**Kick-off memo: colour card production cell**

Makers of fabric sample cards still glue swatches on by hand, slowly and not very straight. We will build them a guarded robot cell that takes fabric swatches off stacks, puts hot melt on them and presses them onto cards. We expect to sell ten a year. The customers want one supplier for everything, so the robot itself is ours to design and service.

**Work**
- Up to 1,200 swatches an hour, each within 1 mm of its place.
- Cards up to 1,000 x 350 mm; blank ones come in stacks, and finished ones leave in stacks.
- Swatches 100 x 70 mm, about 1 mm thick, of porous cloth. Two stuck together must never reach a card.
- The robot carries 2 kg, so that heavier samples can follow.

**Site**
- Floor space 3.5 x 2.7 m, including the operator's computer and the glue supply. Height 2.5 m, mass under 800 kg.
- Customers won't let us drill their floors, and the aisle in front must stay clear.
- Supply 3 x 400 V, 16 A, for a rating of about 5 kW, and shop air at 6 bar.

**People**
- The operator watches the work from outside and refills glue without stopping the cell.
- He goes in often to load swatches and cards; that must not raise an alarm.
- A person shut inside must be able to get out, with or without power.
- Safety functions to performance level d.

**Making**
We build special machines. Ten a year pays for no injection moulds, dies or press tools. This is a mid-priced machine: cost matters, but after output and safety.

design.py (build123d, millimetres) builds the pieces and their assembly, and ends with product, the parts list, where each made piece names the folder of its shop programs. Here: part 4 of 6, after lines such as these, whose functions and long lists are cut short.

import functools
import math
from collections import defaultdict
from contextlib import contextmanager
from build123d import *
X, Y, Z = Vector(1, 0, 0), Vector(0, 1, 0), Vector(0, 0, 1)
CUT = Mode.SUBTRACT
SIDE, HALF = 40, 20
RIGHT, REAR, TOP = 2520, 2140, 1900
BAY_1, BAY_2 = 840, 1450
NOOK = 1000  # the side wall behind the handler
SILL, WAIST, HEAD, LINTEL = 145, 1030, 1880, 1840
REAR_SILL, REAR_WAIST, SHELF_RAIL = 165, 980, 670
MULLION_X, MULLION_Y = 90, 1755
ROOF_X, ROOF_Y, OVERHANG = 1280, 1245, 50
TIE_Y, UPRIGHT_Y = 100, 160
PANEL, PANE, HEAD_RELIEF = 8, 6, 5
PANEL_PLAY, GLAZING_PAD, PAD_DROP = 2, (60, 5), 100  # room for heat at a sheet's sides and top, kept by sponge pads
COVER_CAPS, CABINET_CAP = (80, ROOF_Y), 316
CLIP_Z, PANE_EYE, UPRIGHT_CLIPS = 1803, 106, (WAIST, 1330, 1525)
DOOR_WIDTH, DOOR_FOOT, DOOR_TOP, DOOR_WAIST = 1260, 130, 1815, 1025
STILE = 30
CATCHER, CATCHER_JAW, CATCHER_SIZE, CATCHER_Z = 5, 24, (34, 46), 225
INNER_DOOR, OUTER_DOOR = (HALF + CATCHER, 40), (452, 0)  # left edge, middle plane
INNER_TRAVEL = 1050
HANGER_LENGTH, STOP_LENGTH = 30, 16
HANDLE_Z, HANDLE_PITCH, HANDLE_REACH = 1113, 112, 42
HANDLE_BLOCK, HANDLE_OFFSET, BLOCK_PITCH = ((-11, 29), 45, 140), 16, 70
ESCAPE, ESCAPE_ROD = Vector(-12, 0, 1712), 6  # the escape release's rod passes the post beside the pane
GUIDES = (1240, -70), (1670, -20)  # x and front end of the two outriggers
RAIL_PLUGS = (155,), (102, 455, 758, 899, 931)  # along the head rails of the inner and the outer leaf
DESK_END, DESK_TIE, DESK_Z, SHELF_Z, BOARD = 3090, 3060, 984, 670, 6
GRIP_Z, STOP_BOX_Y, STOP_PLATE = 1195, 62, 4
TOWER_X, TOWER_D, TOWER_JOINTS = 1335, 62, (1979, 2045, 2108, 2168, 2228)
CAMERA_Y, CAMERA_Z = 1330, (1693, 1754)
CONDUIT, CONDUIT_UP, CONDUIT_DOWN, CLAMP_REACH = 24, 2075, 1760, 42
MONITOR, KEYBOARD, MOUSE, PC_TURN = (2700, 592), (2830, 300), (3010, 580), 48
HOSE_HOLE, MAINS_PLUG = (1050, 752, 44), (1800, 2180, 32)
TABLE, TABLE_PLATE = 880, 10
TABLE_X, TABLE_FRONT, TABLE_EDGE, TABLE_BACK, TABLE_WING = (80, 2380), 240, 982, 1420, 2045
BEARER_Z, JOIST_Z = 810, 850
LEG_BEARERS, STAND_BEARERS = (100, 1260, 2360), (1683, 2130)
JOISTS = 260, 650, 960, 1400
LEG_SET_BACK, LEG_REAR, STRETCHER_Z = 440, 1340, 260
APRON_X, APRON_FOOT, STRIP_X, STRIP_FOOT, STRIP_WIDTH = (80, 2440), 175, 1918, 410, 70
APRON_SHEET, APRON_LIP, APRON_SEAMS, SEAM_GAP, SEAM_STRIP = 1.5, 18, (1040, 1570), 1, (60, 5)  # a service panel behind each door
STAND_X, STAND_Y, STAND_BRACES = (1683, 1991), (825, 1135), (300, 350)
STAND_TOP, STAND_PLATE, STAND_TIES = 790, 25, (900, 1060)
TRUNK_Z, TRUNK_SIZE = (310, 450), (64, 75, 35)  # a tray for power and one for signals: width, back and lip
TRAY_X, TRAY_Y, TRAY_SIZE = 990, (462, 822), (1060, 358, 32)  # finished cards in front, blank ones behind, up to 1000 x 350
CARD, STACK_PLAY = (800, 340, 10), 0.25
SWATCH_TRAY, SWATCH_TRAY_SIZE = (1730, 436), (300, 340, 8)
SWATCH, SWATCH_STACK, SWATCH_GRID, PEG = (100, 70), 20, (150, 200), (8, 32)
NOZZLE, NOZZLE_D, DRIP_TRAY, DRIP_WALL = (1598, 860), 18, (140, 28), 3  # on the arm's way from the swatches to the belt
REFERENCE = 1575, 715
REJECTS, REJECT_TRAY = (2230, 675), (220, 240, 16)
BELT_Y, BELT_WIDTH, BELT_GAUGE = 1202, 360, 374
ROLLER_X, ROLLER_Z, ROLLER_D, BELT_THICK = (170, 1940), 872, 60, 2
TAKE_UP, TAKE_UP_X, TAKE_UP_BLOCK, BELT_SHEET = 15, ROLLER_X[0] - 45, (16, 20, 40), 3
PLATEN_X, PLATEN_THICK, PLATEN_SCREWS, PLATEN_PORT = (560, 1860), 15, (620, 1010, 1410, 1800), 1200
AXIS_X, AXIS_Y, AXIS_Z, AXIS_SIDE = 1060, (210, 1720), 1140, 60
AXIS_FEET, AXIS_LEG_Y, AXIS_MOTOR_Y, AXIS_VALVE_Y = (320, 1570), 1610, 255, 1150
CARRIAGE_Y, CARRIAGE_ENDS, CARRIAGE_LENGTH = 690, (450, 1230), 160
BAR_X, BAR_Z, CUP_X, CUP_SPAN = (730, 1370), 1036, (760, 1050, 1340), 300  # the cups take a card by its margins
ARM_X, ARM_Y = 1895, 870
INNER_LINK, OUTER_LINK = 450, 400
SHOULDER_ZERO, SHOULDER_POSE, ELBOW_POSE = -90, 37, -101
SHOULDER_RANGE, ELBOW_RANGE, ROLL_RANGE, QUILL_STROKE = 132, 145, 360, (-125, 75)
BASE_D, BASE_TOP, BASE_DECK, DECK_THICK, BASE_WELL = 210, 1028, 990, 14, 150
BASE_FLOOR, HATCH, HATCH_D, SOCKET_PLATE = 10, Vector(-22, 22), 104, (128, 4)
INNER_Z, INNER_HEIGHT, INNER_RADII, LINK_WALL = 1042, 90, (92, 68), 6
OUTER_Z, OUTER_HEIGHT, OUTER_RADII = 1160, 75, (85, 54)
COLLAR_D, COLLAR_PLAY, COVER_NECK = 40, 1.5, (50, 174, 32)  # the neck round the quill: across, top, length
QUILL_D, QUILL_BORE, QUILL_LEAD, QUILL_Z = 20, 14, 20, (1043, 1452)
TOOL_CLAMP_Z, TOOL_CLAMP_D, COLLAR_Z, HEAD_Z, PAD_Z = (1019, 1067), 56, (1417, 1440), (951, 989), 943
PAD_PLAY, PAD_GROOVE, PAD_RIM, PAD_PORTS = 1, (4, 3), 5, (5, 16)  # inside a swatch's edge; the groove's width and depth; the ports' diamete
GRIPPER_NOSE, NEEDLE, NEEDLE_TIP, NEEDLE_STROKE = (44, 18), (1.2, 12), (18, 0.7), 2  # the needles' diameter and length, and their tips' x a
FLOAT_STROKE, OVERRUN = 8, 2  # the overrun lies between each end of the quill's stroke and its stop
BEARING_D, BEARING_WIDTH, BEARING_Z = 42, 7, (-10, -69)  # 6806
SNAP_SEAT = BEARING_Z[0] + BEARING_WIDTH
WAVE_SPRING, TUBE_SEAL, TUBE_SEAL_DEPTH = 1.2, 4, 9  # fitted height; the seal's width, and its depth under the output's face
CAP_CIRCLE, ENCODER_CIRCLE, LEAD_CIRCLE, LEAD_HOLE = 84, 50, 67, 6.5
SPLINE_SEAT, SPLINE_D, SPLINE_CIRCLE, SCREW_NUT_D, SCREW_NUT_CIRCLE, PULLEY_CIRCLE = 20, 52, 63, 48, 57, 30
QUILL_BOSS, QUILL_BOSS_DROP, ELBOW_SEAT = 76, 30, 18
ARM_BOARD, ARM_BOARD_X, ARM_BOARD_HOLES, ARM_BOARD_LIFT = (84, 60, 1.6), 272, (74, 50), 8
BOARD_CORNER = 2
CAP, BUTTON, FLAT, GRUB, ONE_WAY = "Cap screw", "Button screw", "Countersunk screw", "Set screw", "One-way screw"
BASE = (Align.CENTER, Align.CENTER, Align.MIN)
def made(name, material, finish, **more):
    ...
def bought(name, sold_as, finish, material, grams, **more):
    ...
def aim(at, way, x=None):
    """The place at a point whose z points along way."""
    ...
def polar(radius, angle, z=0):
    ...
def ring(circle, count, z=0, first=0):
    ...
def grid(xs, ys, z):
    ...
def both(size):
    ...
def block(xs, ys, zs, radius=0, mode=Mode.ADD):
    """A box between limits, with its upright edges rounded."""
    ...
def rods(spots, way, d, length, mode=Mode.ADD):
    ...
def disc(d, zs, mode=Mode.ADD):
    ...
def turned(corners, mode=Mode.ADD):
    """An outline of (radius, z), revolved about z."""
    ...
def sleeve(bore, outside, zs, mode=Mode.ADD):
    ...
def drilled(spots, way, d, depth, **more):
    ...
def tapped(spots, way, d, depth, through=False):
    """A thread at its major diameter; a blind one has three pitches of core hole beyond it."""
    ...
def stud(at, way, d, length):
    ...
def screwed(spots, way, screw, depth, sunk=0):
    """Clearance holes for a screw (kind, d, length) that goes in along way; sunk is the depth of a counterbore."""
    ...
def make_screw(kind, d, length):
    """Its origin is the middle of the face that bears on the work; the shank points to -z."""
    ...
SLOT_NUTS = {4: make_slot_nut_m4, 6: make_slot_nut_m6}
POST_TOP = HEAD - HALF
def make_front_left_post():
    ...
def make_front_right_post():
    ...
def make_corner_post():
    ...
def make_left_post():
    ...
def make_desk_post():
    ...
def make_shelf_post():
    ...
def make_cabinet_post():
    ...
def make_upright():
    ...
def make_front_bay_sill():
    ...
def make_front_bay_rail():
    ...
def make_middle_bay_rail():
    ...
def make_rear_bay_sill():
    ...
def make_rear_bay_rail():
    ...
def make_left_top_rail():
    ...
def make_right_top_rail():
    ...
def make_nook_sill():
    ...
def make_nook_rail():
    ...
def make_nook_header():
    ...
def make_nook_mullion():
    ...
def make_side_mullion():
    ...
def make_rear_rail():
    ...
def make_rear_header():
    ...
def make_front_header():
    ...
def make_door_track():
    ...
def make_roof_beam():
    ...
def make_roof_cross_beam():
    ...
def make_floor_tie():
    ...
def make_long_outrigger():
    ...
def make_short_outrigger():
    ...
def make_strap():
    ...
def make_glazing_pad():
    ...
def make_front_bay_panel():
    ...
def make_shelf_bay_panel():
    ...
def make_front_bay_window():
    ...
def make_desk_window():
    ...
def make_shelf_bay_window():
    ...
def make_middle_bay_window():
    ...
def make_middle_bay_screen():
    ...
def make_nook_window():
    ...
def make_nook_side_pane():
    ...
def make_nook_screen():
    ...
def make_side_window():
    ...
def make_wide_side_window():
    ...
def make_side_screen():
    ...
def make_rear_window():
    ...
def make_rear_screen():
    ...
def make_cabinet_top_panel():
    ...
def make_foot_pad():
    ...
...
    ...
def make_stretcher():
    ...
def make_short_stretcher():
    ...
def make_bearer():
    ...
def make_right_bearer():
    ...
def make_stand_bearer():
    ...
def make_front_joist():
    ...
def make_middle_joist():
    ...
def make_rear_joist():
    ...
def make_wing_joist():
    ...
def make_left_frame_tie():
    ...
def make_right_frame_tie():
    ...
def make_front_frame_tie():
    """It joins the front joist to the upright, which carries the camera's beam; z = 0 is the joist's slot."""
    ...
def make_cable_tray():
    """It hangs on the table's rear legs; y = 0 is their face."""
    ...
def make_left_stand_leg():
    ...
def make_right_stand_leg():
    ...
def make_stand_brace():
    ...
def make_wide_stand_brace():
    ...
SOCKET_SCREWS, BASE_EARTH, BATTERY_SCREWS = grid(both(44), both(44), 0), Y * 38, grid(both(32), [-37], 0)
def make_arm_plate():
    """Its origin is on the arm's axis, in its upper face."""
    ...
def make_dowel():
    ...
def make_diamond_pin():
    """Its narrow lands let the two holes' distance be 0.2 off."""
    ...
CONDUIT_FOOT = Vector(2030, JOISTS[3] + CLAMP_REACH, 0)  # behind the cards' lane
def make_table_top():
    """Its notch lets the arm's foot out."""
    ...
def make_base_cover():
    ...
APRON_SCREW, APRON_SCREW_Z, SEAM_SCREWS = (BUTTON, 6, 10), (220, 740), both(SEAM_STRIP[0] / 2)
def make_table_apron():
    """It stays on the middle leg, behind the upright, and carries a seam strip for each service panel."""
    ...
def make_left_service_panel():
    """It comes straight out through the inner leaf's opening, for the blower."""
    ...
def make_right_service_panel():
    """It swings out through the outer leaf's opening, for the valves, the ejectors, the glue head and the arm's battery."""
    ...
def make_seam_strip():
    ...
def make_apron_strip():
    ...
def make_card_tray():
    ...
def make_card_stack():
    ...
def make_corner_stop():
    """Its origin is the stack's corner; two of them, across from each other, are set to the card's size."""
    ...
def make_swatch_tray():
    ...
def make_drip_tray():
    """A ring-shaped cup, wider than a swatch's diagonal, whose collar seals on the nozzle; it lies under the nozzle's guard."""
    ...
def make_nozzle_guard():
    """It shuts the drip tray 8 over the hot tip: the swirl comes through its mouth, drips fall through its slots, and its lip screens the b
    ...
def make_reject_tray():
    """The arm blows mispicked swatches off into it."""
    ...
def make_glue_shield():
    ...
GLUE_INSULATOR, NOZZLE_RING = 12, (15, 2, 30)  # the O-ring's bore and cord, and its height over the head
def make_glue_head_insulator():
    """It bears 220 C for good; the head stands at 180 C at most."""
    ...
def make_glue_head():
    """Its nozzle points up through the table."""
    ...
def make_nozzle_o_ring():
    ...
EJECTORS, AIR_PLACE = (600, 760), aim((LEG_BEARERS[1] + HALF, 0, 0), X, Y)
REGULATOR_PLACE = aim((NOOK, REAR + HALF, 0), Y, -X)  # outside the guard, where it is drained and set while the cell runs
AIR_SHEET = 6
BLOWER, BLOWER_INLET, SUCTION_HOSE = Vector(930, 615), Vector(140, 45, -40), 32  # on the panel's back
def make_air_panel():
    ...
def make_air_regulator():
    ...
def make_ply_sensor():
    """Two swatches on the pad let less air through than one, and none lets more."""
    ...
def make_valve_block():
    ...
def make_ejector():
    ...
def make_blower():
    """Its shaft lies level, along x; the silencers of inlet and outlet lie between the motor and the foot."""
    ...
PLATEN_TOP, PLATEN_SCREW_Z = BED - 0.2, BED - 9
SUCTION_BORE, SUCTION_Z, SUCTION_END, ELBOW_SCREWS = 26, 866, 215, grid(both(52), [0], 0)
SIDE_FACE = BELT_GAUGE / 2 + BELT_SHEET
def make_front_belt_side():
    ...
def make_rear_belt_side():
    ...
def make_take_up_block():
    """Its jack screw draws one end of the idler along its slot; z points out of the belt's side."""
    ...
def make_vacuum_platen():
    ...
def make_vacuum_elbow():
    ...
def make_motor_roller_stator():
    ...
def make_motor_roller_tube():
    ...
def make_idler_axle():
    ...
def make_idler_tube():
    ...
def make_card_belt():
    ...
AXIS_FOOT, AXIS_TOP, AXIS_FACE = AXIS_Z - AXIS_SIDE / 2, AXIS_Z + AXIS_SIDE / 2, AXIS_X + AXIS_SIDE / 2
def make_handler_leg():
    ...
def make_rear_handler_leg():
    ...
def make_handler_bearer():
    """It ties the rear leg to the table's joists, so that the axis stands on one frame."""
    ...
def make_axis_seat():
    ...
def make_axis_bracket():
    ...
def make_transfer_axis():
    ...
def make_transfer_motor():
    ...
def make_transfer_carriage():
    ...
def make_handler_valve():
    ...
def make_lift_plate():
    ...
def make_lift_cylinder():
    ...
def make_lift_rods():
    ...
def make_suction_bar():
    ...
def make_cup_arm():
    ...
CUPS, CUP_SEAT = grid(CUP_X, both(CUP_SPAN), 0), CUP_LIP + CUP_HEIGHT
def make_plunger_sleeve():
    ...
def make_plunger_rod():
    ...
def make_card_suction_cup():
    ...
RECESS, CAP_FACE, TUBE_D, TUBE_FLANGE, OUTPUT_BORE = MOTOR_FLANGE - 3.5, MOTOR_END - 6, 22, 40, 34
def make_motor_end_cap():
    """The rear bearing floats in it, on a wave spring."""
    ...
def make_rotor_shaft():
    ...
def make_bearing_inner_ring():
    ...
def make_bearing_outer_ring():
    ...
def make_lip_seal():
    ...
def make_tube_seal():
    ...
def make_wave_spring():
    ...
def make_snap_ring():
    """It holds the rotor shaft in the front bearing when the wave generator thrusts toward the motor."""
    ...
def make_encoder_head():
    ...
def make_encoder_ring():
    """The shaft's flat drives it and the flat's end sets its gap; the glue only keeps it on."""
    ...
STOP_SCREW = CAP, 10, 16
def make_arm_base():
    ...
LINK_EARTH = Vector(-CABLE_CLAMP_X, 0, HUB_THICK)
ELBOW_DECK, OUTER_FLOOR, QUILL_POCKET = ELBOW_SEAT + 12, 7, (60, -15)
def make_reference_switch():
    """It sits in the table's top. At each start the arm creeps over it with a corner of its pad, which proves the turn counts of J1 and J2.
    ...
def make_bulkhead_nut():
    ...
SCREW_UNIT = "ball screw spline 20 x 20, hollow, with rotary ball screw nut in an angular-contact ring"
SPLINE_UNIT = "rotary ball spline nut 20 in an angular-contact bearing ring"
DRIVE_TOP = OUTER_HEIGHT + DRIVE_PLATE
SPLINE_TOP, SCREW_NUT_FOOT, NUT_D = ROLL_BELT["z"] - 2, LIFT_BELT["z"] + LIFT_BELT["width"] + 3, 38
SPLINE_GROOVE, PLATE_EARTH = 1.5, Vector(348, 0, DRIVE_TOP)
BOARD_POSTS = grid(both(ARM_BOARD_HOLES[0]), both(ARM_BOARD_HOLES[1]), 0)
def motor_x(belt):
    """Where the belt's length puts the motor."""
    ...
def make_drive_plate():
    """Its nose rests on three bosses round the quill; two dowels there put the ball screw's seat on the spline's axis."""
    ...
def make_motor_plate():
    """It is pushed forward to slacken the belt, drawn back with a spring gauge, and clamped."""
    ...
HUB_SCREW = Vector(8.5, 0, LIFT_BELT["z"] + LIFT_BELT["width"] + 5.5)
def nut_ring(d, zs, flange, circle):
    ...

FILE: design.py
def rotary_nut(zs, ring_zs, face, way):
    middle = sum(ring_zs) / 2
    sleeve(QUILL_D + 0.1, NUT_D, zs)
    sleeve(NUT_D, NUT_D + 4, (middle - 10, middle + 10))
    tapped(ring(PULLEY_CIRCLE, 4, face, 45), way, 3, 8)


SPLINE_RING, SCREW_RING = (QUILL_POCKET[1] + 2, SPLINE_SEAT + 6), (OUTER_HEIGHT + 2, DRIVE_TOP + 33)


@bought("Spline bearing ring", SPLINE_UNIT, "steel", "steel", 380)
def make_spline_bearing_ring():
    return nut_ring(SPLINE_D, SPLINE_RING, SPLINE_SEAT, SPLINE_CIRCLE)


@bought("Spline nut", SPLINE_UNIT, "steel", "steel", 300)
def make_spline_nut():
    foot = TOOL_CLAMP_Z[1] + QUILL_STROKE[1] + OVERRUN - OUTER_Z
    with BuildPart() as nut:
        rotary_nut((foot, SPLINE_TOP), SPLINE_RING, SPLINE_TOP, -Z)
        rods(ring(QUILL_D, 2, foot, 90), Z, 2 * SPLINE_GROOVE - 0.1, SPLINE_TOP - foot)
    return nut.part


@bought("Screw bearing ring", SCREW_UNIT, "steel", "steel", 260)
def make_screw_bearing_ring():
    return nut_ring(SCREW_NUT_D, SCREW_RING, DRIVE_TOP, SCREW_NUT_CIRCLE)


@bought("Screw nut", SCREW_UNIT, "steel", "steel", 330)
def make_screw_nut():
    with BuildPart() as nut:
        rotary_nut((SCREW_NUT_FOOT, COLLAR_Z[0] + QUILL_STROKE[0] - OVERRUN - OUTER_Z), SCREW_RING, SCREW_NUT_FOOT, Z)
    return nut.part


# ---- Quill and tool, at their true heights


@bought("Quill", SCREW_UNIT, "steel", "steel", 500)
def make_quill():
    with BuildPart() as quill:  # the ball screw's track is left plain
        sleeve(QUILL_BORE, QUILL_D, QUILL_Z)
        rods(ring(QUILL_D, 2, QUILL_Z[0], 90), Z, 2 * SPLINE_GROOVE, COLLAR_Z[0] - QUILL_Z[0], CUT)
    return quill.part


SLIT = 2


def split_clamp(d, zs, screw, heights, offset, seat):
    """A ring on the quill, slit on its +x side, with screws across the slit."""
    sleeve(QUILL_D, d, zs)
    block((0, d), both(SLIT), zs, mode=CUT)
    screwed([(offset, d / 2, z) for z in heights], -Y, screw, d / 2, d / 2 - seat)
    tapped([(offset, 0, z) for z in heights], -Y, screw[1], math.ceil(math.sqrt((d / 2) ** 2 - (offset - screw[1] / 2) ** 2)), through=True)


@bought("Stop collar", "clamping shaft collar 20 x 40", "blackened steel", "steel", 160)
def make_stop_collar():
    with BuildPart() as collar:
        split_clamp(COLLAR_D, COLLAR_Z, (CAP, 4, 16), [sum(COLLAR_Z) / 2], 14, 6)
    return collar.part


UNION_HUB = 11
UNION_SCREW = Vector(0, QUILL_D / 2 + 6, QUILL_Z[1] - UNION_HUB / 2)


UNION_UNIT = "rotary union for vacuum with a second passage for air, with ball bearing, stem 14 with O-rings, hub 20 with set screw"


def union_spindle(play, mode=Mode.ADD):
    top = QUILL_Z[1]
    sleeve(8, 16 + 2 * play, (top + 6, top + 30 + play), mode)
    sleeve(8, 20 + 2 * play, (top + 9 - play, top + 14 + play), mode)


@bought("Rotary union", UNION_UNIT, "#2b2e33 paint", "aluminium", 55)
def make_rotary_union():
    top = QUILL_Z[1]
    with BuildPart() as hub:
        turned([(4, top - 14), (QUILL_BORE / 2, top - 14), (QUILL_BORE / 2, top), (17, top), (17, top + 6), (4, top + 6)])
        sleeve(QUILL_D + 0.05, 34, (top - UNION_HUB, top))
        union_spindle(0)
        tapped([UNION_SCREW + Y], -Y, 4, 8, through=True)
    return hub.part


@bought("Union housing", UNION_UNIT, "#2b2e33 paint", "aluminium", 50)
def make_union_housing():
    """The conduit keeps it from turning with the quill."""
    top = QUILL_Z[1]
    with BuildPart() as housing:
        turned([(4, top + 6.3), (17, top + 6.3), (17, top + 16), (12, top + 20), (12, top + 39), (4, top + 39)])
        rods([(-10, 0, top + 18)], -X, 12, 22)
        rods([(-10, 0, top + 32)], -X, 8, 12)  # the second passage is left undrawn
        union_spindle(0.05, CUT)
    return housing.part


@made("Tool clamp", "aluminium 6061-T6", "anodised aluminium")
def make_tool_clamp():
    with BuildPart() as clamp:
        split_clamp(TOOL_CLAMP_D, TOOL_CLAMP_Z, (CAP, 5, 20), (TOOL_CLAMP_Z[0] + 12, TOOL_CLAMP_Z[1] - 12), 17, 9)
    return clamp.part


FLOAT_UNIT, FLOAT_FOOT = "non-rotating level compensator, stroke 8, hollow stem M10", 1007
FLOAT_SPRING = dict(wire=1.4, outer=17, active_coils=3, free_length=24, fitted_length=FLOAT_FOOT - HEAD_Z[1])  # 18 N at touch and 30 N at half stroke
FLOAT_HEAD = QUILL_Z[0] - FLOAT_STROKE - 7, QUILL_Z[0] - FLOAT_STROKE - 3


@bought("Vacuum nipple", "plug-in reducing nipple 14 to 8 with O-rings", "nickel", "brass", 14)
def make_vacuum_nipple():
    """It seals the joint of quill and float inside the tool clamp's slit."""
    foot = QUILL_Z[0]
    with BuildPart() as nipple:  # its O-rings are left plain
        turned([(3, foot - 2.5), (4, foot - 2.5), (4, foot), (QUILL_BORE / 2, foot), (QUILL_BORE / 2, foot + 11), (QUILL_BORE / 2 - 1, foot + 12), (3, foot + 12)])
    return nipple.part


@bought("Float sleeve", FLOAT_UNIT, "blackened steel", "steel", 45)
def make_float_sleeve():
    with BuildPart() as part:
        sleeve(8, QUILL_D, (FLOAT_FOOT, QUILL_Z[0]))
        disc(12.1, (FLOAT_FOOT, FLOAT_HEAD[0]), CUT)
        block((5.05, 7), both(8), (FLOAT_FOOT, FLOAT_HEAD[0]))
        disc(15.1, (FLOAT_HEAD[0], FLOAT_HEAD[1] + FLOAT_STROKE), CUT)
    return part.part


@bought("Float stem", FLOAT_UNIT, "blackened steel", "steel", 35)
def make_float_stem():
    with BuildPart() as stem:
        disc(12, (HEAD_Z[1], FLOAT_HEAD[0]))
        block((5, 7), both(12), (HEAD_Z[1], FLOAT_HEAD[0]), mode=CUT)
        disc(15, FLOAT_HEAD)
        stud(Z * HEAD_Z[1], -Z, 10, 12)
        disc(6, (HEAD_Z[1] - 12, FLOAT_HEAD[1]), CUT)
    return stem.part


@made("Float spring", "stainless steel 304", "blackened steel")
def make_float_spring():
    with BuildPart() as spring:
        sleeve(FLOAT_SPRING["outer"] - 2 * FLOAT_SPRING["wire"], FLOAT_SPRING["outer"], (0, FLOAT_SPRING["fitted_length"]))
    return spring.part


GRIPPER_UNIT = "needle gripper 50 x 44, an air cylinder with spring return for each row of three needles 1.2 at 45 degrees, stroke set from 0 to 2, 5 bar, M10 with a vacuum passage"
NEEDLE_WAYS = [Vector(side, 0, -1).normalized() for side in (1, -1)]
NEEDLE_PLACES = [aim((math.copysign(NEEDLE_TIP[0], way.X), 0, PAD_Z + NEEDLE_TIP[1]), way, Y) for way in NEEDLE_WAYS]
NEEDLE_ROW, NEEDLE_PISTON, GRIPPER_GALLERY = grid((-5, 0, 5), [0], -NEEDLE[1]), (14, 6, 7), HEAD_Z[1] - 17
PAD_SCREWS, PAD_INLETS = grid(both(36), both(31), 0), grid([0], both(2 * PAD_PORTS[1]), 0)
PAD_RING = [side - 2 * (PAD_PLAY + PAD_RIM) - PAD_GROOVE[0] for side in SWATCH]


@bought("Needle gripper", GRIPPER_UNIT, "anodised aluminium", "aluminium", 190)
def make_needle_gripper():
    """Its needles go one ply deep and lift the top swatch alone; the vacuum comes on once that is clear of its stack."""
    (width, thickness, length), (d, reach) = NEEDLE_PISTON, NEEDLE
    with BuildPart() as head:  # its air passages to the pistons are left out
        block(both(50), both(44), HEAD_Z, 6)
        block(*map(both, GRIPPER_NOSE), (PAD_Z + 0.2, HEAD_Z[0]), 3)
        tapped([Z * HEAD_Z[1]], -Z, 10, 14)
        tapped([at + Z * HEAD_Z[0] for at in PAD_SCREWS], Z, 4, 10)
        rods([PAD_INLETS[0] + Z * GRIPPER_GALLERY], Y, PAD_PORTS[0] - 1, 2 * PAD_PORTS[1], CUT)
        rods([at + Z * HEAD_Z[0] for at in PAD_INLETS], Z, PAD_PORTS[0], GRIPPER_GALLERY + 3 - HEAD_Z[0], CUT)
        for place in NEEDLE_PLACES:
            with Locations(place * Pos(0, 0, -reach - length)):
                Box(width + 0.1, thickness + 0.1, length + NEEDLE_STROKE, align=BASE, mode=CUT)
            with Locations(*[place * Pos(at) for at in NEEDLE_ROW]):
                Cylinder(d / 2 + 0.1, reach + NEEDLE_STROKE, align=BASE, mode=CUT)
    return head.part


@bought("Needle slide", GRIPPER_UNIT, "steel", "steel", 5)
def make_needle_slide():
    """Its origin is the middle needle's tip, and z points along the needles."""
    (width, thickness, length), (d, reach) = NEEDLE_PISTON, NEEDLE
    with BuildPart() as piston:
        block(both(width), both(thickness), (-reach - length, -reach))
        rods(NEEDLE_ROW, Z, d, reach - 3)
        with Locations(*[at + Z * (reach - 3) for at in NEEDLE_ROW]):
            Cone(d / 2, 0.1, 3, align=BASE)
    return piston.part


@made("Swatch pad", "aluminium 6061-T6", "anodised aluminium")
def make_swatch_pad():
    """It fits between a stack's pegs. Its groove holds the swatch by its edges, and its face presses all of it into the glue."""
    (width, depth), thickness, face = PAD_GROOVE, HEAD_Z[0] - PAD_Z, Plane.XY.offset(PAD_Z)
    with BuildPart() as pad:
        block(*[both(side - 2 * PAD_PLAY) for side in SWATCH], (PAD_Z, HEAD_Z[0]), 2)
        block(*[both(side + 0.8) for side in GRIPPER_NOSE], (PAD_Z, HEAD_Z[0]), 3, CUT)
        with BuildSketch(face):
            RectangleRounded(*[side + width for side in PAD_RING], 2 * width)
            RectangleRounded(*[side - width for side in PAD_RING], width, mode=CUT)
            with Locations(*[(0, y) for y in both(PAD_PORTS[1] + PAD_RING[1] / 2)]):
                SlotCenterToCenter(PAD_RING[1] / 2 - PAD_PORTS[1], width, rotation=90)
        extrude(amount=depth, mode=CUT)
        drilled([at + Z * PAD_Z for at in PAD_INLETS], Z, PAD_PORTS[0], thickness, through=True)
        screwed([at + Z * PAD_Z for at in PAD_SCREWS], Z, (FLAT, 4, 16), thickness)
    return pad.part


# ---- Board in the outer link


@made("Arm board", "FR4", "#1c6b3a plastic")
def make_arm_board():
    length, width, thickness = ARM_BOARD
    with BuildPart() as board:
        block(both(length), both(width), (0, thickness), BOARD_CORNER)
        drilled([at + Z * thickness for at in BOARD_POSTS], -Z, 3.2, thickness, screw=(CAP, 3, 6))
    return board.part


@bought("Board post", "hexagon spacer M3 x 8, male and female", "brass", "brass", 2)
def make_board_post():
    with BuildPart() as post:
        with BuildSketch():
            RegularPolygon(2.75, 6, major_radius=False)
        extrude(amount=ARM_BOARD_LIFT)
        stud((0, 0, 0), -Z, 3, 6)
        tapped([Z * ARM_BOARD_LIFT], -Z, 3, 5.5)
    return post.part


# ======== Putting it together ========

places = defaultdict(list)  # piece: where its copies stand
bodies = defaultdict(list, frame=[])
joins = []
order = []
benches = [order]  # the steps of the product, and of the groups that are being built aside
bars = []  # the profiles that are there: copy, box, axis, body, slot nuts and the bench it is at
loose_screws = []  # screws whose holes wait for a profile
detour = []  # further moves on the way out of a narrow place


def rounded(v):
    return [round(c, 3) for c in v]


def copy_of(part, at, body):
    places[part.label].append(at)
    bodies[body].append(f"{part.label}-{len(places[part.label])}")
    return bodies[body][-1]


def step(copies, way, travel):
    moves = {"path": [rounded(move) for move in (Vector(way) * travel, *detour)]} if detour else {"from": rounded(way), "travel": travel}
    benches[-1].append({"put": copies, **moves})


@contextmanager
def reached_by(*moves):
    """What is put inside this block has these moves between the open and its last straight way in."""
    detour.extend(moves)
    yield
    detour.clear()


@contextmanager
def aside(name, way, travel, *moves):
    """What is put inside this block is built as a group, which then comes from way."""
    benches.append([])
    yield
    steps = benches.pop()
    benches[-1].append({"group": name, "steps": steps})
    with reached_by(*moves):
        step([f"@{name}"], way, travel)
    for thing in bars + loose_screws:
        if thing["bench"] is steps:
            thing["bench"] = benches[-1]
    tighten_ready()


def turned_by(at, way):
    return (at * Pos(way)).position - at.position


def drive_screws(screws):
    """Puts screws in; one that ends in a profile's slot gets a slot nut there."""
    lots = defaultdict(list)
    for s in screws:
        screw, seat, way, host = s["screw"], s["seat"], s["way"], bar_at(s["tip"])
        lots[tuple(rounded(-way)), screw[2] + s["sunk"]].append(copy_of(make_screw(*screw), aim(seat, -way), s["body"]))
        if host and abs(host["axis"].dot(way)) < 0.5:
            face = min(way.dot(host["box"].min), way.dot(host["box"].max)) - way.dot(seat)
            host["nuts"].append(copy_of(SLOT_NUTS[screw[1]](), aim(seat + way * face, -way, host["axis"]), host["body"]))
    for (way, length), copies in lots.items():
        step(copies, way, length + 5)


def bar_at(point):
    return next((b for b in bars if all(lo < c < hi for lo, c, hi in zip(b["box"].min, point, b["box"].max))), None)


def screws_of(part, at, body):
    seats = [(h["screw"], (at * Pos(h["at"])).position, turned_by(at, h["along"]), h.get("sunk", 0)) for h in part.holes if "screw" in h]
    return [{"screw": screw, "seat": seat, "way": way, "tip": seat + way * screw[2], "sunk": sunk, "body": body, "bench": benches[-1]} for screw, seat, way, sunk in seats]


def fasten(screws, later=()):
    """Drives a piece's screws, but for those named in later and those whose profile isn't at this bench yet."""
    loose_screws.extend(screws)
    tighten(lambda s: any(s is t for t in screws) and s["screw"] not in later and (bar_at(s["tip"]) or s)["bench"] is benches[-1])


def put(make, spots, way=Z, travel=100, body="frame", later=()):
    """Puts copies of a piece in their places, coming from way, and then the screws that hold them."""
    part, spots = make(), spots if isinstance(spots, list) else [spots]
    copies = [copy_of(part, at, body) for at in spots]
    step(copies, way, travel)
    fasten([s for at in spots for s in screws_of(part, at, body)], later)
    return copies[0] if len(copies) == 1 else copies


def put_unit(parts, way=Z, travel=100, later=()):
    """Puts the parts (make, place, body) of one bought unit in one step, and then their screws."""
    copies = [copy_of(make(), at, body) for make, at, body in parts]
    step(copies, way, travel)
    fasten([s for make, at, body in parts for s in screws_of(make(), at, body)], later)
    return copies


def put_whole(makes, at, way=Z, travel=100):
    return put_unit([(make, at, "frame") for make in makes], way, travel)


def put_belt(make, at, body):
    """An endless belt is laid round its pulleys while one end of the quill is still free; "wound" is the nearest word"""
    benches[-1].append({"put": [copy_of(make(), at, body)], "in_place": "wound"})


def put_bar(make, at, way=Z, travel=100, body="frame", foot=None, large=False):
    """Puts a profile with its slot nuts and its foot, and tightens each bolt that now has both its profiles."""
    part = make()
    name, axis, nuts = copy_of(part, at, body), turned_by(at, part.profile["axis"]), []
    with aside(name.lower(), way, travel):
        step([name], Z, 100)
        step(nuts, axis, part.profile["end"] - part.profile["start"] + 20)
        if foot:
            put(make_foot_plate, foot, -Z, 20)
            put_whole((make_large_foot_spindle, make_large_foot_pad, make_large_foot_sole) if large else (make_foot_spindle, make_foot_pad, make_foot_sole), foot, -Z, 40)
    along, wide = part.profile["axis"], part.profile["wide"] or Vector()
    corner = (Vector(1, 1, 1) - along + wide) * (part.profile["side"] / 2)
    ends = [(at * Pos(p)).position for p in (along * part.profile["start"] - corner, along * part.profile["end"] + corner)]
    bars.append({"copy": name, "box": Polyline(*ends).bounding_box(), "axis": axis, "body": body, "nuts": nuts, "bench": benches[-1]})
    loose_screws.extend(screws_of(part, at, body))
    tighten_ready()
    return name


def tighten(which):
    ready = [s for s in loose_screws if s["bench"] is benches[-1] and which(s)]
    loose_screws[:] = [s for s in loose_screws if not any(s is r for r in ready)]
    drive_screws(ready)


def tighten_ready():
    tighten(lambda s: (host := bar_at(s["tip"])) and host["bench"] is benches[-1])


def tighten_into(make, at):
    """Drives the waiting screws whose threads are in this piece."""
    mouths = [(at * Pos(h["at"])).position for h in make().holes if "tap" in h]
    tighten(lambda s: any((m - s["seat"]).cross(s["way"]).length < 0.1 and (m - s["tip"]).length < 30 for m in mouths))


def put_on_screws(make, at, way=Z, travel=100, body="frame"):
    name = put(make, at, way, travel, body)
    tighten_into(make, at)
    return name


def tidy(steps):
    """The order without empty steps, and without groups of one copy."""
    out, single = [], {}
    for s in steps:
        if "group" in s:
            inner = tidy(s["steps"])
            if len(inner) == 1:
                single["@" + s["group"]] = inner[0]["put"]
            else:
                out.append({**s, "steps": inner})
        elif s["put"]:
            out.append({**s, "put": single.get(s["put"][0], s["put"])})
    return out


def put_post(make, x, y, turn=0):
    return put_bar(make, Pos(x, y) * Rot(0, 0, turn), travel=TOP, foot=Pos(x, y))


def put_cap(make, at, way, wide, bar):
    joins.append([put(make, aim(at, way, wide), way, 20), bar, "press"])


def put_sheet(make, at, body="frame"):
    """A sheet gets a pad on each side edge and on the top one, and slides down its slots."""
    box = make().bounding_box()
    edges = (((box.min.X, box.max.Y - PAD_DROP), -X, Y), ((box.max.X, box.max.Y - PAD_DROP), X, Y), ((box.center().X, box.max.Y), Y, X))
    with aside(f"{make().label.lower()}-{len(places[make().label]) + 1}", Z, TOP):
        sheet = put(make, at, body=body)
        for spot, way, along in edges:
            joins.append([put(make_glazing_pad, at * aim(spot, way, along), turned_by(at, way), 10, body), sheet, "glue"])
    return sheet


def in_side_wall(make, x):
    return put_sheet(make, aim((x, 0, 0), X, Y))


def in_cross_wall(make, y, x=0, body="frame"):
    return put_sheet(make, aim((x, y, 0), -Y, X), body)


def put_straps(x, y, zs, inward):
    put(make_strap, [aim(Vector(x, y, z) + inward * HALF, inward, Y) for z in zs], inward, 30)


def fit_door(leaf, body, handle_right):
    x, y = leaf
    at, stiles = Pos(x, y), [Pos(x + u, y) for u in STILE_X]
    put_bar(make_door_stile if handle_right else make_left_handle_stile, stiles[0], body=body)
    put_bar(make_door_rail, at * Pos(0, 0, DOOR_SILL), body=body)
    put_bar(make_right_handle_stile if handle_right else make_door_stile, stiles[1] * Rot(0, 0, 0 if handle_right else 180), X, body=body)
    in_cross_wall(make_door_panel, y, x, body)
    put_bar(make_door_rail if handle_right else make_latch_waist_rail, at * Pos(0, 0, DOOR_WAIST), travel=TOP - WAIST, body=body)
    in_cross_wall(make_door_window, y, x, body)
    head = put_bar(make_latch_head_rail if handle_right else make_door_head_rail, at * Pos(0, 0, DOOR_HEAD), body=body)
    joins.extend([put(make_slot_plug, at * aim((u, -STILE / 2, DOOR_HEAD), -Y, X), -Y, 10, body), head, "clamp"] for u in RAIL_PLUGS[handle_right])
    if handle_right:
        put_on_screws(make_interlock_tongue, at * Pos(TONGUE_X, 0, DOOR_HEAD), -Y, body=body)
    else:
        put_on_screws(make_interlock_tongue, at * Pos(INNER_TONGUE_X, 0, DOOR_WAIST) * Rot(0, 0, 180), Y, body=body)
    put(make_door_hanger, [s * Pos(0, 0, DOOR_TOP) for s in stiles], body=body)


def put_door_stop(x, y, way, track):
    joins.append([put(make_door_stop, Pos(x, y, TRACK_FACE), way, 500), track, "clamp"])


GUARD_EARTH = aim((RIGHT - HALF, BAY_2, 880), -X, -Z)


def fit_guard():
    for make, x, y, turn in ((make_front_right_post, RIGHT, 0, 0), (make_desk_post, RIGHT, BAY_1, 0), (make_shelf_post, RIGHT, BAY_2, 0), (make_cabinet_post, RIGHT, REAR, 0),
                             (make_front_left_post, 0, 0, 0), (make_left_post, 0, BAY_1, 0), (make_corner_post, 0, BAY_2, 0), (make_corner_post, NOOK, BAY_2, 180), (make_corner_post, NOOK, REAR, 0)):
        put_post(make, x, y, turn)
    down = dict(travel=TOP)

    # Sills, the floor tie and the door guides
    put_bar(make_front_bay_sill, Pos(0, 0, SILL), **down)
    put_bar(make_front_bay_sill, Pos(RIGHT, 0, SILL) * Rot(0, 180, 0), **down)
    for x in (RIGHT, NOOK):
        put_bar(make_rear_bay_sill, Pos(x, 0, SILL), **down)
    put_bar(make_nook_sill, Pos(0, BAY_2, REAR_SILL), **down)
    put_bar(make_rear_rail, Pos(0, REAR, REAR_SILL), **down)
    put_bar(make_middle_bay_rail, Pos(0, 0, SILL), **down)
    put_bar(make_floor_tie, Pos(0, TIE_Y, SILL), **down)
    put_bar(make_upright, Pos(ROOF_X, UPRIGHT_Y), foot=Pos(ROOF_X, UPRIGHT_Y - HALF), **down)
    for (x, front), make, leaf in zip(GUIDES, (make_long_outrigger, make_short_outrigger), (INNER_DOOR, OUTER_DOOR)):
        bar = put_bar(make, Pos(x, 0, SILL - SIDE), -Y, 250)
        put(make_door_guide, Pos(x, leaf[1], SILL - HALF) * Rot(0, 0, 180 * (leaf == INNER_DOOR)))
        if front == GUIDES[0][1]:
            put_cap(make_end_cap, (x, front, SILL - SIDE), -Y, X, bar)

    # The ties that make one frame of table and guard
    put(make_front_frame_tie, Pos(0, 0, JOIST_Z))
    with reached_by(-Y * 100, -X * 200):
        put(make_left_frame_tie, Pos(HALF, BAY_1), -Z, 30)
    with reached_by(-Y * 100, X * 250):
        put(make_right_frame_tie, Pos(RIGHT - HALF, BAY_1) * Rot(0, 0, 180), -Z, 30)

    # Right wall
    put_bar(make_middle_bay_rail, Pos(RIGHT, 0, SILL), **down)
    for y in (BAY_1, BAY_2):
        put_straps(RIGHT, y, [SILL], -X)
    in_side_wall(make_shelf_bay_panel, RIGHT)
    put_bar(make_middle_bay_rail, Pos(RIGHT, 0, SHELF_RAIL), **down)
    in_side_wall(make_front_bay_panel, RIGHT)
    put_bar(make_front_bay_rail, Pos(RIGHT, 0, WAIST), **down)
    in_side_wall(make_desk_window, RIGHT)
    window = in_side_wall(make_shelf_bay_window, RIGHT)
    joins.append([put(make_hose_grommet, aim((RIGHT + PANEL / 2, *HOSE_HOLE[:2]), X), X, 20), window, "press"])
    put(make_earth_lug, GUARD_EARTH, -X, 20)

    # Left wall
    in_side_wall(make_front_bay_panel, 0)
    in_side_wall(make_middle_bay_screen, 0)
    put_bar(make_front_bay_rail, Pos(0, 0, WAIST), **down)
    put_bar(make_middle_bay_rail, Pos(0, 0, WAIST), **down)
    with reached_by(Y * 150):
        put_straps(0, BAY_1, (SILL, WAIST), X)
    put(make_lock_plate, aim((HALF, 0, 0), X, Y), X, 30)
    lock = Pos(INNER_LOCK - Z * INNER_LOCK_DROP)
    facing_in = lock * Rot(0, 0, 90)
    rod = put_unit([(make_short_escape_rod, facing_in, "frame"), (make_interlock, facing_in, "frame"), (make_interlock_head, lock * Rot(0, 0, 180), "frame")], X, 30)[0]
    joins.append([put(make_escape_button, facing_in * aim(ESCAPE - Y * (HALF + 20), -Y, -X), X, 20), rod, "clamp"])
    put(make_door_catcher, aim((HALF, INNER_DOOR[1], SILL), X, Z), X, 30)
    put(make_door_catcher, aim((RIGHT - HALF, OUTER_DOOR[1], CATCHER_Z), -X, Z), -X, 30)
    in_side_wall(make_front_bay_window, 0)
    in_side_wall(make_middle_bay_window, 0)
    put_bar(make_left_top_rail, Pos(0, 0, HEAD))

    # The nook behind the handler, and the rear wall: a mullion is bolted to its rail before both go in
    in_cross_wall(make_nook_screen, BAY_2)
    with aside("nook rail", Z, TOP):
        put_bar(make_nook_mullion, Pos(MULLION_X, BAY_2))
        put_bar(make_nook_rail, Pos(0, BAY_2, REAR_WAIST), -Z)
    in_cross_wall(make_nook_window, BAY_2)
    in_cross_wall(make_nook_side_pane, BAY_2)
    put_bar(make_nook_header, Pos(0, BAY_2, POST_TOP))
    in_side_wall(make_side_screen, NOOK)
    with aside("side rail", Z, TOP):
        put_bar(make_side_mullion, Pos(NOOK, MULLION_Y))
        put_bar(make_rear_bay_rail, Pos(NOOK, 0, WAIST), -Z)
    in_side_wall(make_side_window, NOOK)
    in_side_wall(make_wide_side_window, NOOK)
    put_bar(make_rear_bay_rail, Pos(NOOK, 0, HEAD) * Rot(0, 180, 0))
    in_cross_wall(make_rear_screen, REAR)
    put_bar(make_rear_rail, Pos(0, REAR, REAR_WAIST), **down)
    in_cross_wall(make_rear_window, REAR)
    put_bar(make_rear_header, Pos(0, REAR, POST_TOP))

    fit_cabinet()
    rail = put_bar(make_right_top_rail, Pos(RIGHT, 0, HEAD))
    put_cap(make_end_cap, (RIGHT, REAR + OVERHANG, HEAD), Y, X, rail)

    # Each leaf is slid onto its track, and both go in from above
    stop = (HANGER_LENGTH + STOP_LENGTH) / 2
    with aside("header with outer door", Z, TOP):
        fit_door(OUTER_DOOR, "outer door", True)
        put_bar(make_front_header, Pos(0, 0, POST_TOP), X, RIGHT)
        put_door_stop(OUTER_DOOR[0] + STILE_X[0] - stop, OUTER_DOOR[1], -X, "Front header-1")
    with aside("track with inner door", X, 30, Z * TOP):
        fit_door(INNER_DOOR, "inner door", False)
        put_bar(make_door_track, Pos(0, INNER_DOOR[1], LINTEL), X, RIGHT)
        put_door_stop(INNER_DOOR[0] + STILE_X[0] - stop, INNER_DOOR[1], -X, "Door track-1")
        put_door_stop(INNER_DOOR[0] + STILE_X[1] + stop + INNER_TRAVEL, INNER_DOOR[1], X, "Door track-1")
    put_on_screws(make_handle, Pos(OUTER_DOOR[0] + STILE_X[1], OUTER_DOOR[1] - STILE / 2, HANDLE_Z), -Y, body="outer door")
    seat = Pos(INNER_DOOR[0] + STILE_X[0], INNER_DOOR[1] - STILE / 2, HANDLE_Z)
    with aside("inner handle", -Y, 100):
        put(make_handle_block, seat, body="inner door", later=[(FLAT, 6, 60)])
        put_on_screws(make_handle, seat * Pos(HANDLE_OFFSET, -HANDLE_BLOCK[1]), -Y, body="inner door")
    tighten_into(make_handle_block, seat)
    put_bar(make_roof_beam, Pos(ROOF_X, 0, HEAD))
    put_bar(make_roof_cross_beam, Pos(0, ROOF_Y, HEAD))
    put(make_corner_bracket, Pos(ROOF_X + HALF, REAR - HALF, HEAD) * Rot(0, 0, -90))
    joins.extend([cap, rail, "clamp"] for cap in put(make_cover_cap, [aim((WALL_FACE, y, HEAD), X, Y) for y in COVER_CAPS], X, 20))


PANEL_LUG, DOOR_LUG = Pos(PANEL_EARTH + Z * PANEL_FACE), aim(DOOR_EARTH + Z * (CABINET_DEPTH - DOOR_BOSS), -Z, -X)

def fit_cabinet():
    cabinet = put(make_cabinet, CABINET_PLACE, travel=TOP, later=[(BUTTON, 6, 10)])
    for inward in (Y, -Y):
        with reached_by(inward * 30):
            tighten(lambda s: s["screw"] == (BUTTON, 6, 10) and s["way"] == -inward)
    in_side_wall(make_cabinet_top_panel, RIGHT)
    studs, face, front = (CABINET_PLACE * Pos(0, 0, z) for z in (PANEL_STUD, PANEL_FACE, CABINET_DEPTH))
    put(make_back_panel, studs, X, 300)
    put(make_earth_lug, CABINET_PLACE * PANEL_LUG, X, 300)
    for make in (make_arm_controller, make_handler_drive, make_line_filter, make_main_switch, make_riser_duct):
        put(make, face, X, 300)
    put(make_wiring_duct, [face * Pos(0, y) for y in DUCT_Y], X, 300)
    makes = make_circuit_breakers, make_contactor, make_contactor, make_power_supply, make_fuse_block, make_plc, make_safety_relay, make_belt_driver, make_ethernet_switch, make_terminal_strip
    for row, y in enumerate(RAIL_Y):
        with aside(f"rail at {y}", X, 300):
            rail = put(make_din_rail, face * Pos(0, y), X, later=[M4_PLATE])
            joins.extend([put(make, face * Pos(device[1], y), Y, RAIL_LENGTH), rail, "clamp"] for make, device in zip(makes, DEVICES.values()) if device[0] == row)
        tighten_into(make_back_panel, studs)
    with aside("cabinet door", X, 100):
        door = put_unit([(make_cabinet_door, CABINET_PLACE, "cabinet door"), (make_cabinet_lock, front * Pos(CABINET_LOCK), "cabinet lock")], X)[0]
        put(make_earth_lug, CABINET_PLACE * DOOR_LUG, -X, 60, "cabinet door")
        put(make_isolator, front, X, body="cabinet door")
        joins.append([put(make_cover_cap, front * aim((DOOR_INSET - CABINET_WIDTH / 2, CABINET_CAP, -DOOR_SKIRT / 2), -X, Y), -Y, 20, "cabinet door"), door, "clamp"])
    joins.extend([pin, cabinet, "press"] for pin in put(make_hinge_pin, [CABINET_PLACE * aim(HINGE + Y * (y + sum(KNUCKLE[1:])), Y) for y in HINGE_Y], Z, 70))


def fit_outside():
    for ys, z, tie, board in (((BAY_1, BAY_2), SHELF_Z, make_middle_bay_rail, make_shelf_board), ((0, BAY_1), DESK_Z, make_front_bay_rail, make_desk_board)):
        for make, y in zip((make_front_desk_arm, make_rear_desk_arm), ys):
            put_cap(make_tall_end_cap, (DESK_END, y, z), X, Z, put_bar(make, Pos(0, y, z), X))
        put_bar(tie, Pos(DESK_TIE, 0, z + HALF))
        put(board, Pos(0, 0, z + SIDE))
    joins.append([put_whole((make_melter_base, make_melter_hood, make_melter_latch, make_melter_tank), Pos(0, 0, SHELF_Z + SIDE + BOARD), X, 600)[0], "Shelf board-1", "rests"])
    for makes, at in (((make_monitor_housing, make_monitor_bezel, make_monitor_screen), MONITOR), ([make_keyboard], KEYBOARD), ([make_mouse], MOUSE)):
        joins.append([put_whole(makes, Pos(*at, DESK_Z + SIDE + BOARD) * Rot(0, 0, PC_TURN))[0], "Desk board-1", "rests"])

    put(make_stop_box_plate, aim((WALL_FACE, 0, GRIP_Z), X, Y), X)
    put_on_screws(make_handle, Pos(WALL_FACE + STOP_PLATE, 0, GRIP_Z) * Rot(0, 0, 90), X)
    box = aim((WALL_FACE + STOP_PLATE, 0, GRIP_Z), X, Y)
    controls = [(make, box * Pos(STOP_BOX_Y, y, STOP_BOX[2]), "frame") for make, y in ((make_stop_button, 33), (make_entry_button, -3), (make_key_switch, -33))]
    put_unit([(make_stop_box, box, "frame"), *controls], X, 60)
    rod = put_whole((make_long_escape_rod, make_interlock, make_interlock_head), Pos(RIGHT, BLADE_Y), -Y)[0]
    with reached_by(Y * 40, -X * 80):
        joins.append([put(make_escape_button, Pos(RIGHT, BLADE_Y) * aim(ESCAPE + Y * (HALF + SIDE + 20), Y, X), Y, 20), rod, "clamp"])
    put_whole((make_rear_stop_box, make_rear_stop_button), aim(REAR_STOP, -Y, X), -Y, 60)
    with reached_by(Y * 80):
        put(make_latch_shield, aim((RIGHT - HALF - 2, HALF + 3, LINTEL), -Y, X), Y, 20)
    put(make_panel_clamp, [aim((MULLION_X, BAY_2 - HALF, z), -Y, way) for z, way in ((1040, -X), (1160, -X), (1330, X), (1500, -X), (1800, -X))], -Y)
    put(make_panel_clamp, [aim((-HALF, y, 1105), -X, -Y) for y in (BAY_1, BAY_2)], -X)
    joins.extend([clip, "Upright-1", "clamp"] for clip in put(make_slot_clip, [aim((ROOF_X - HALF, UPRIGHT_Y - HALF, z), -X, Z) for z in UPRIGHT_CLIPS], -X, 20))
    joins.extend([put(make_slot_clip, aim((WALL_FACE, y, CLIP_Z), X, Z), X, 20), post, "clamp"] for y, post in ((BAY_1, "Desk post-1"), (BAY_2, "Shelf post-1")))
    put(make_panel_clamp, [aim((NOOK + HALF, MULLION_Y, z), X, -Y) for z in (1320, 1800)], X)
    put_whole((make_tower_foot, make_green_lamp, make_amber_lamp, make_red_lamp, make_tower_cap), Pos(TOWER_X, 0, TOP))
    with reached_by(-X * 80):
        put(make_camera_bracket, Pos(ROOF_X, CAMERA_Y), -Z, 30, later=[(BUTTON, 4, 10)])
        put_whole((make_camera, make_camera_lens), Pos(ROOF_X, CAMERA_Y), -Y, 20)
        tighten_into(make_camera, Pos(ROOF_X, CAMERA_Y))
    put(make_conduit_clamp, [Pos(CONDUIT_UP, ROOF_Y + HALF, HEAD), Pos(CONDUIT_FOOT.X, JOISTS[3] + HALF, JOIST_Z)], Y)
    put(make_conduit_clamp, Pos(CONDUIT_DOWN, ROOF_Y - HALF, HEAD) * Rot(0, 0, 180), -Y)
    put(make_mains_plug, aim(MAINS_PLUG, Y))
    put(make_air_regulator, REGULATOR_PLACE, Y)

    # The right service panel goes in last: left edge first through the open door, and then swung shut
    swing = 35
    with aside("service panel", polar(1, -swing), DOOR_WIDTH):
        put(make_apron_strip, aim((STRIP_X, TABLE_FRONT - APRON_SHEET, 0), -Y, X))
        put(make_right_service_panel, Pos(), Y, later=[APRON_SCREW])
    next(s for s in order if s.get("put") == ["@service panel"])["turn"] = {"at": [APRON_SEAMS[1], TABLE_FRONT - APRON_LIP - APRON_SHEET, 0], "axis": Z, "angle": -swing}
    tighten_into(make_seam_strip, aim((APRON_SEAMS[1], TABLE_FRONT, 0), -Y, X))


def fit_stand():
    legs = (make_left_stand_leg, 0, -HALF), (make_right_stand_leg, 180, -HALF), (make_right_stand_leg, 0, HALF), (make_left_stand_leg, 180, HALF)
    for at, (make, turn, foot) in zip(STAND_LEGS, legs):
        put_bar(make, Pos(at) * Rot(0, 0, turn), foot=Pos(at + X * foot), large=True)
    for y in STAND_Y:
        put_bar(make_stand_brace, Pos(0, y, STAND_BRACES[0]))
    for at in STAND_LEGS[::2]:
        put_bar(make_wide_stand_brace, Pos(at.X, 0, STAND_BRACES[1]))
    top = Pos(ARM_X, ARM_Y, STAND_TOP)
    put(make_arm_plate, top)
    for make, at in zip((make_dowel, make_diamond_pin), ARM_FOOT_DOWELS):
        joins.append([put(make, top * Pos(at - Z * 11)), "Arm plate-1", "press"])
    put(make_arm_base, Pos(ARM_X, ARM_Y))


TABLE_EARTH = aim((LEG_BEARERS[2], LEG_REAR + HALF, 640), Y, -Z)


def fit_table():
    for x, front, stretcher, bearer in zip(LEG_BEARERS, (JOISTS[0], JOISTS[0], LEG_SET_BACK), (make_stretcher, make_stretcher, make_short_stretcher), (make_bearer, make_bearer, make_right_bearer)):
        put_post(make_table_leg, x, front)
        put_post(make_table_leg, x, LEG_REAR, 180)
        put_bar(stretcher, Pos(x, 0, STRETCHER_Z))
        put_bar(bearer, Pos(x, 0, BEARER_Z))
    for x in STAND_BEARERS:
        put_bar(make_stand_bearer, Pos(x, 0, BEARER_Z))
    tighten_into(make_arm_plate, Pos(ARM_X, ARM_Y, STAND_TOP))
    put(make_earth_lug, TABLE_EARTH, Y, 20)
    put(make_cable_tray, [Pos(0, LEG_REAR + HALF, z) for z in TRUNK_Z], Y)
    put(make_air_panel, AIR_PLACE, X)
    put(make_blower, AIR_PLACE * Pos(BLOWER), -X)
    for make, spots in ((make_ply_sensor, [0]), (make_valve_block, [0]), (make_ejector, EJECTORS)):
        put(make, [AIR_PLACE * Pos(x, 0, AIR_SHEET) for x in spots], X)
    put_post(make_rear_handler_leg, AXIS_X, AXIS_LEG_Y)
    put_bar(make_handler_bearer, Pos(AXIS_X, 0, BEARER_Z))
    for make, y in zip((make_front_joist, make_middle_joist, make_rear_joist, make_wing_joist), JOISTS):
        put_bar(make, Pos(0, y, JOIST_Z))
    put_cap(make_end_cap, (TABLE_X[1], JOISTS[0], JOIST_Z), X, Y, "Front joist-1")

    belt, rollers = Pos(0, BELT_Y), [aim((x, BELT_Y, ROLLER_Z), Y, X) for x in ROLLER_X]
    with aside("conveyor", Z, 200):
        put(make_vacuum_platen, belt)
        put(make_vacuum_elbow, belt * Pos(PLATEN_PORT, 0, PLATEN_TOP - PLATEN_THICK), -Z, 30)
        put(make_front_belt_side, belt, -Y, later=[(BUTTON, 8, 16)])
        put_unit([(make_idler_axle, rollers[0], "frame"), (make_idler_tube, rollers[0], "idler")], Y, BELT_GAUGE)
        put_unit([(make_motor_roller_stator, rollers[1], "frame"), (make_motor_roller_tube, rollers[1], "motor roller")], Y, BELT_GAUGE)
        tighten(lambda s: s["screw"] == (BUTTON, 8, 16))
        put(make_card_belt, belt, Y, 2 * SUCTION_END)
        put(make_rear_belt_side, belt, Y)
        for way in (Y, -Y):
            put(make_take_up_block, aim(Vector(TAKE_UP_X, BELT_Y, ROLLER_Z) + way * SIDE_FACE, way, X), way, 30)

    top = put(make_table_top, Pos(0, 0, TABLE), travel=200, later=[(FLAT, 6, 35)])
    put(make_base_cover, Pos(0, 0, TABLE), travel=200)
    under = Pos(*NOZZLE, TABLE - TABLE_PLATE)
    put(make_glue_head_insulator, under, -Z)
    put_on_screws(make_glue_head, under * Pos(0, 0, -GLUE_INSULATOR), -Z)
    put(make_nozzle_o_ring, under * Pos(0, 0, NOZZLE_RING[2] - GLUE_INSULATOR), Z, 30)
    joins.append([put(make_drip_tray, Pos(*NOZZLE, TABLE)), top, "rests"])
    put(make_nozzle_guard, Pos(*NOZZLE, TABLE))
    put(make_reference_switch, Pos(*REFERENCE, TABLE))
    put(make_bulkhead_nut, Pos(*REFERENCE, TABLE - TABLE_PLATE - 6), -Z, 30)
    put(make_glue_shield, Pos(0, 0, TABLE))
    put(make_reject_tray, Pos(*REJECTS, TABLE))
    for y, tray_copy in zip(TRAY_Y, put(make_card_tray, [Pos(TRAY_X, y, TABLE) for y in TRAY_Y])):
        nest = Pos(CUP_X[1], y, TABLE + 1.5)
        corners = [nest * Rot(0, 0, turn) * Pos(CARD[0] / 2 + STACK_PLAY, CARD[1] / 2 + STACK_PLAY) for turn in (0, 180)]
        joins.extend([stop, tray_copy, "magnet"] for stop in put(make_corner_stop, corners))
    joins.append([put(make_card_stack, nest), tray_copy, "rests"])
    put(make_swatch_tray, Pos(*SWATCH_TRAY, TABLE))
    put_bar(make_handler_leg, Pos(AXIS_X, JOISTS[0]))
    with aside("apron", -Y, 100):
        put(make_table_apron, Pos(), Y, later=[APRON_SCREW])
        for x in APRON_SEAMS:
            put_on_screws(make_seam_strip, aim((x, TABLE_FRONT, 0), -Y, X), Y)
    put(make_left_service_panel, Pos(), -Y)


CUP_BODIES = [f"cup {n + 1}" for n in range(len(CUPS))]


def fit_handler():
    for make in (make_axis_seat, make_axis_bracket):
        put(make, Pos(0, 0, AXIS_FOOT), later=[(CAP, 6, 20)])
    here = Pos(0, CARRIAGE_Y)
    put_unit([(make_transfer_axis, Pos(), "frame"), (make_transfer_motor, Pos(AXIS_X, AXIS_MOTOR_Y, AXIS_TOP + 2), "frame"), (make_transfer_carriage, here, "carriage")])
    with reached_by(X * 100):
        tighten_into(make_transfer_axis, Pos())
    put(make_handler_valve, Pos(AXIS_X, AXIS_VALVE_Y, AXIS_TOP))
    put(make_lift_plate, here, X, 50, "carriage")
    put_unit([(make_lift_cylinder, here, "carriage"), (make_lift_rods, here, "lift")], X, 30)
    with aside("suction bar", -Z, 15, -X * 630):
        put_bar(make_suction_bar, here * Pos(0, 0, BAR_Z), body="lift")
        put(make_cup_arm, [here * Pos(x, 0, BAR_Z + HALF) for x in CUP_X], body="lift")
        for body, at in zip(CUP_BODIES, CUPS):
            put_unit([(make_plunger_sleeve, here * Pos(at), "lift"), (make_plunger_rod, here * Pos(at), body)])
            put(make_card_suction_cup, here * Pos(at + Z * CUP_SEAT), -Z, 30, body)
    with reached_by(Y * 150):
        tighten_into(make_lift_rods, here)


INNER_PLACE = Pos(ARM_X, ARM_Y, INNER_Z) * Rot(0, 0, SHOULDER_ZERO + SHOULDER_POSE)
OUTER_PLACE = INNER_PLACE * Pos(INNER_LINK, 0, OUTER_Z - INNER_Z) * Rot(0, 0, ELBOW_POSE)
QUILL_PLACE = OUTER_PLACE * Pos(OUTER_LINK, 0, -OUTER_Z)
INNER_LUG, OUTER_LUG = INNER_PLACE * aim(LINK_EARTH, Z, Y), OUTER_PLACE * aim(PLATE_EARTH, Z, -Y)
SHOULDER_SEAT, ELBOW_SEAT_PLACE = Pos(ARM_X, ARM_Y, BASE_DECK), OUTER_PLACE * Pos(0, 0, ELBOW_SEAT) * Rot(180, 0, 0)
SOCKET_PLACE = Pos(ARM_AXIS + HATCH + Z * STAND_TOP)
NEEDLE_BODIES = "outer needles", "inner needles"
BASE_LUG = SOCKET_PLACE * Pos(BASE_EARTH)


def fit_cartridge(name, s, makes, at, output_turn, fixed, moving):
    """Motor, encoder and reducer of one joint. The motor is built aside, and goes in from the output's side."""
    housing, stator_of, rotor_of, seal, hat, output, generator, tube = makes
    up, spinning, clocked = turned_by(at, Z), f"{name} rotor", at * Rot(0, 0, output_turn)
    with aside(f"{name} motor", up, 120):
        case = put(housing, at, up, body=fixed)
        joins.append([put(make_lip_seal, at * Pos(0, 0, RECESS - 7), up, 20, fixed), case, "press"])
        joins.append([put(stator_of, at, -up, body=fixed), case, "glue"])
        with aside(f"{name} shaft", -up, 140):
            shaft = put(make_rotor_shaft, at, up, body=spinning)
            joins.append([put(rotor_of, at, -up, body=spinning), shaft, "glue"])
            front, rear = (put_unit([(make_bearing_inner_ring, at * Pos(0, 0, z), spinning), (make_bearing_outer_ring, at * Pos(0, 0, z), fixed)], way, 60) for z, way in zip(BEARING_Z, (up, -up)))
            joins.append([put(make_snap_ring, at * Pos(0, 0, SNAP_SEAT), up, 45, spinning), shaft, "snap"])
        joins.extend([[front[0], shaft, "press"], [rear[0], shaft, "press"], [front[1], case, "glue"]])
        with aside(f"{name} end cap", -up, 40):
            cap = put(make_motor_end_cap, at, up, body=fixed, later=[(CAP, 4, 12)])
            put(make_wave_spring, at * Pos(0, 0, BEARING_Z[1]), up, 20, fixed)
        tighten_into(housing, at)
        joins.append([put(make_lead_grommet, at * aim((LEAD_CIRCLE / 2, 0, CAP_FACE), -Z), -up, 15, fixed), cap, "press"])
        joins.append([put_unit([(make_encoder_head, at, fixed), (make_encoder_ring, at, spinning)], -up, 30)[1], shaft, "glue"])
    put(seal, at * Pos(0, 0, RECESS + 0.75), up, 50, fixed)
    _, flange, plug = put_unit([(hat, at, fixed), (output, clocked, moving), (generator, at, spinning)], up, 60)
    joins.append([plug, shaft, "glue"])
    joins.append([put(make_tube_seal, at * Pos(0, 0, s["face"] - TUBE_SEAL_DEPTH - TUBE_SEAL), up, 30, spinning), plug, "press"])
    joins.append([put(tube, at, up, 170, moving), flange, "glue"])


def fit_motor(belt, case, shaft, rotor_body, pulley=None):
    at = OUTER_PLACE * Pos(motor_x(belt), 0)
    with aside(rotor_body, Z, 80):
        put(make_motor_plate, at, body="outer link", later=[(CAP, 4, 12)])
        put_unit([(case, at, "outer link"), (shaft, at, rotor_body)])
        if pulley:
            put(pulley, at, -Z, 50, rotor_body)
            step([copy_of(make_screw(GRUB, 4, 5), at * aim(HUB_SCREW, X), rotor_body)], turned_by(at, X), 10)
    tighten_into(make_drive_plate, OUTER_PLACE)
    return at


def put_stop_screw(link, radius, body):
    step([copy_of(make_screw(*STOP_SCREW), link * aim(X * radius, -Z), body)], -Z, 20)
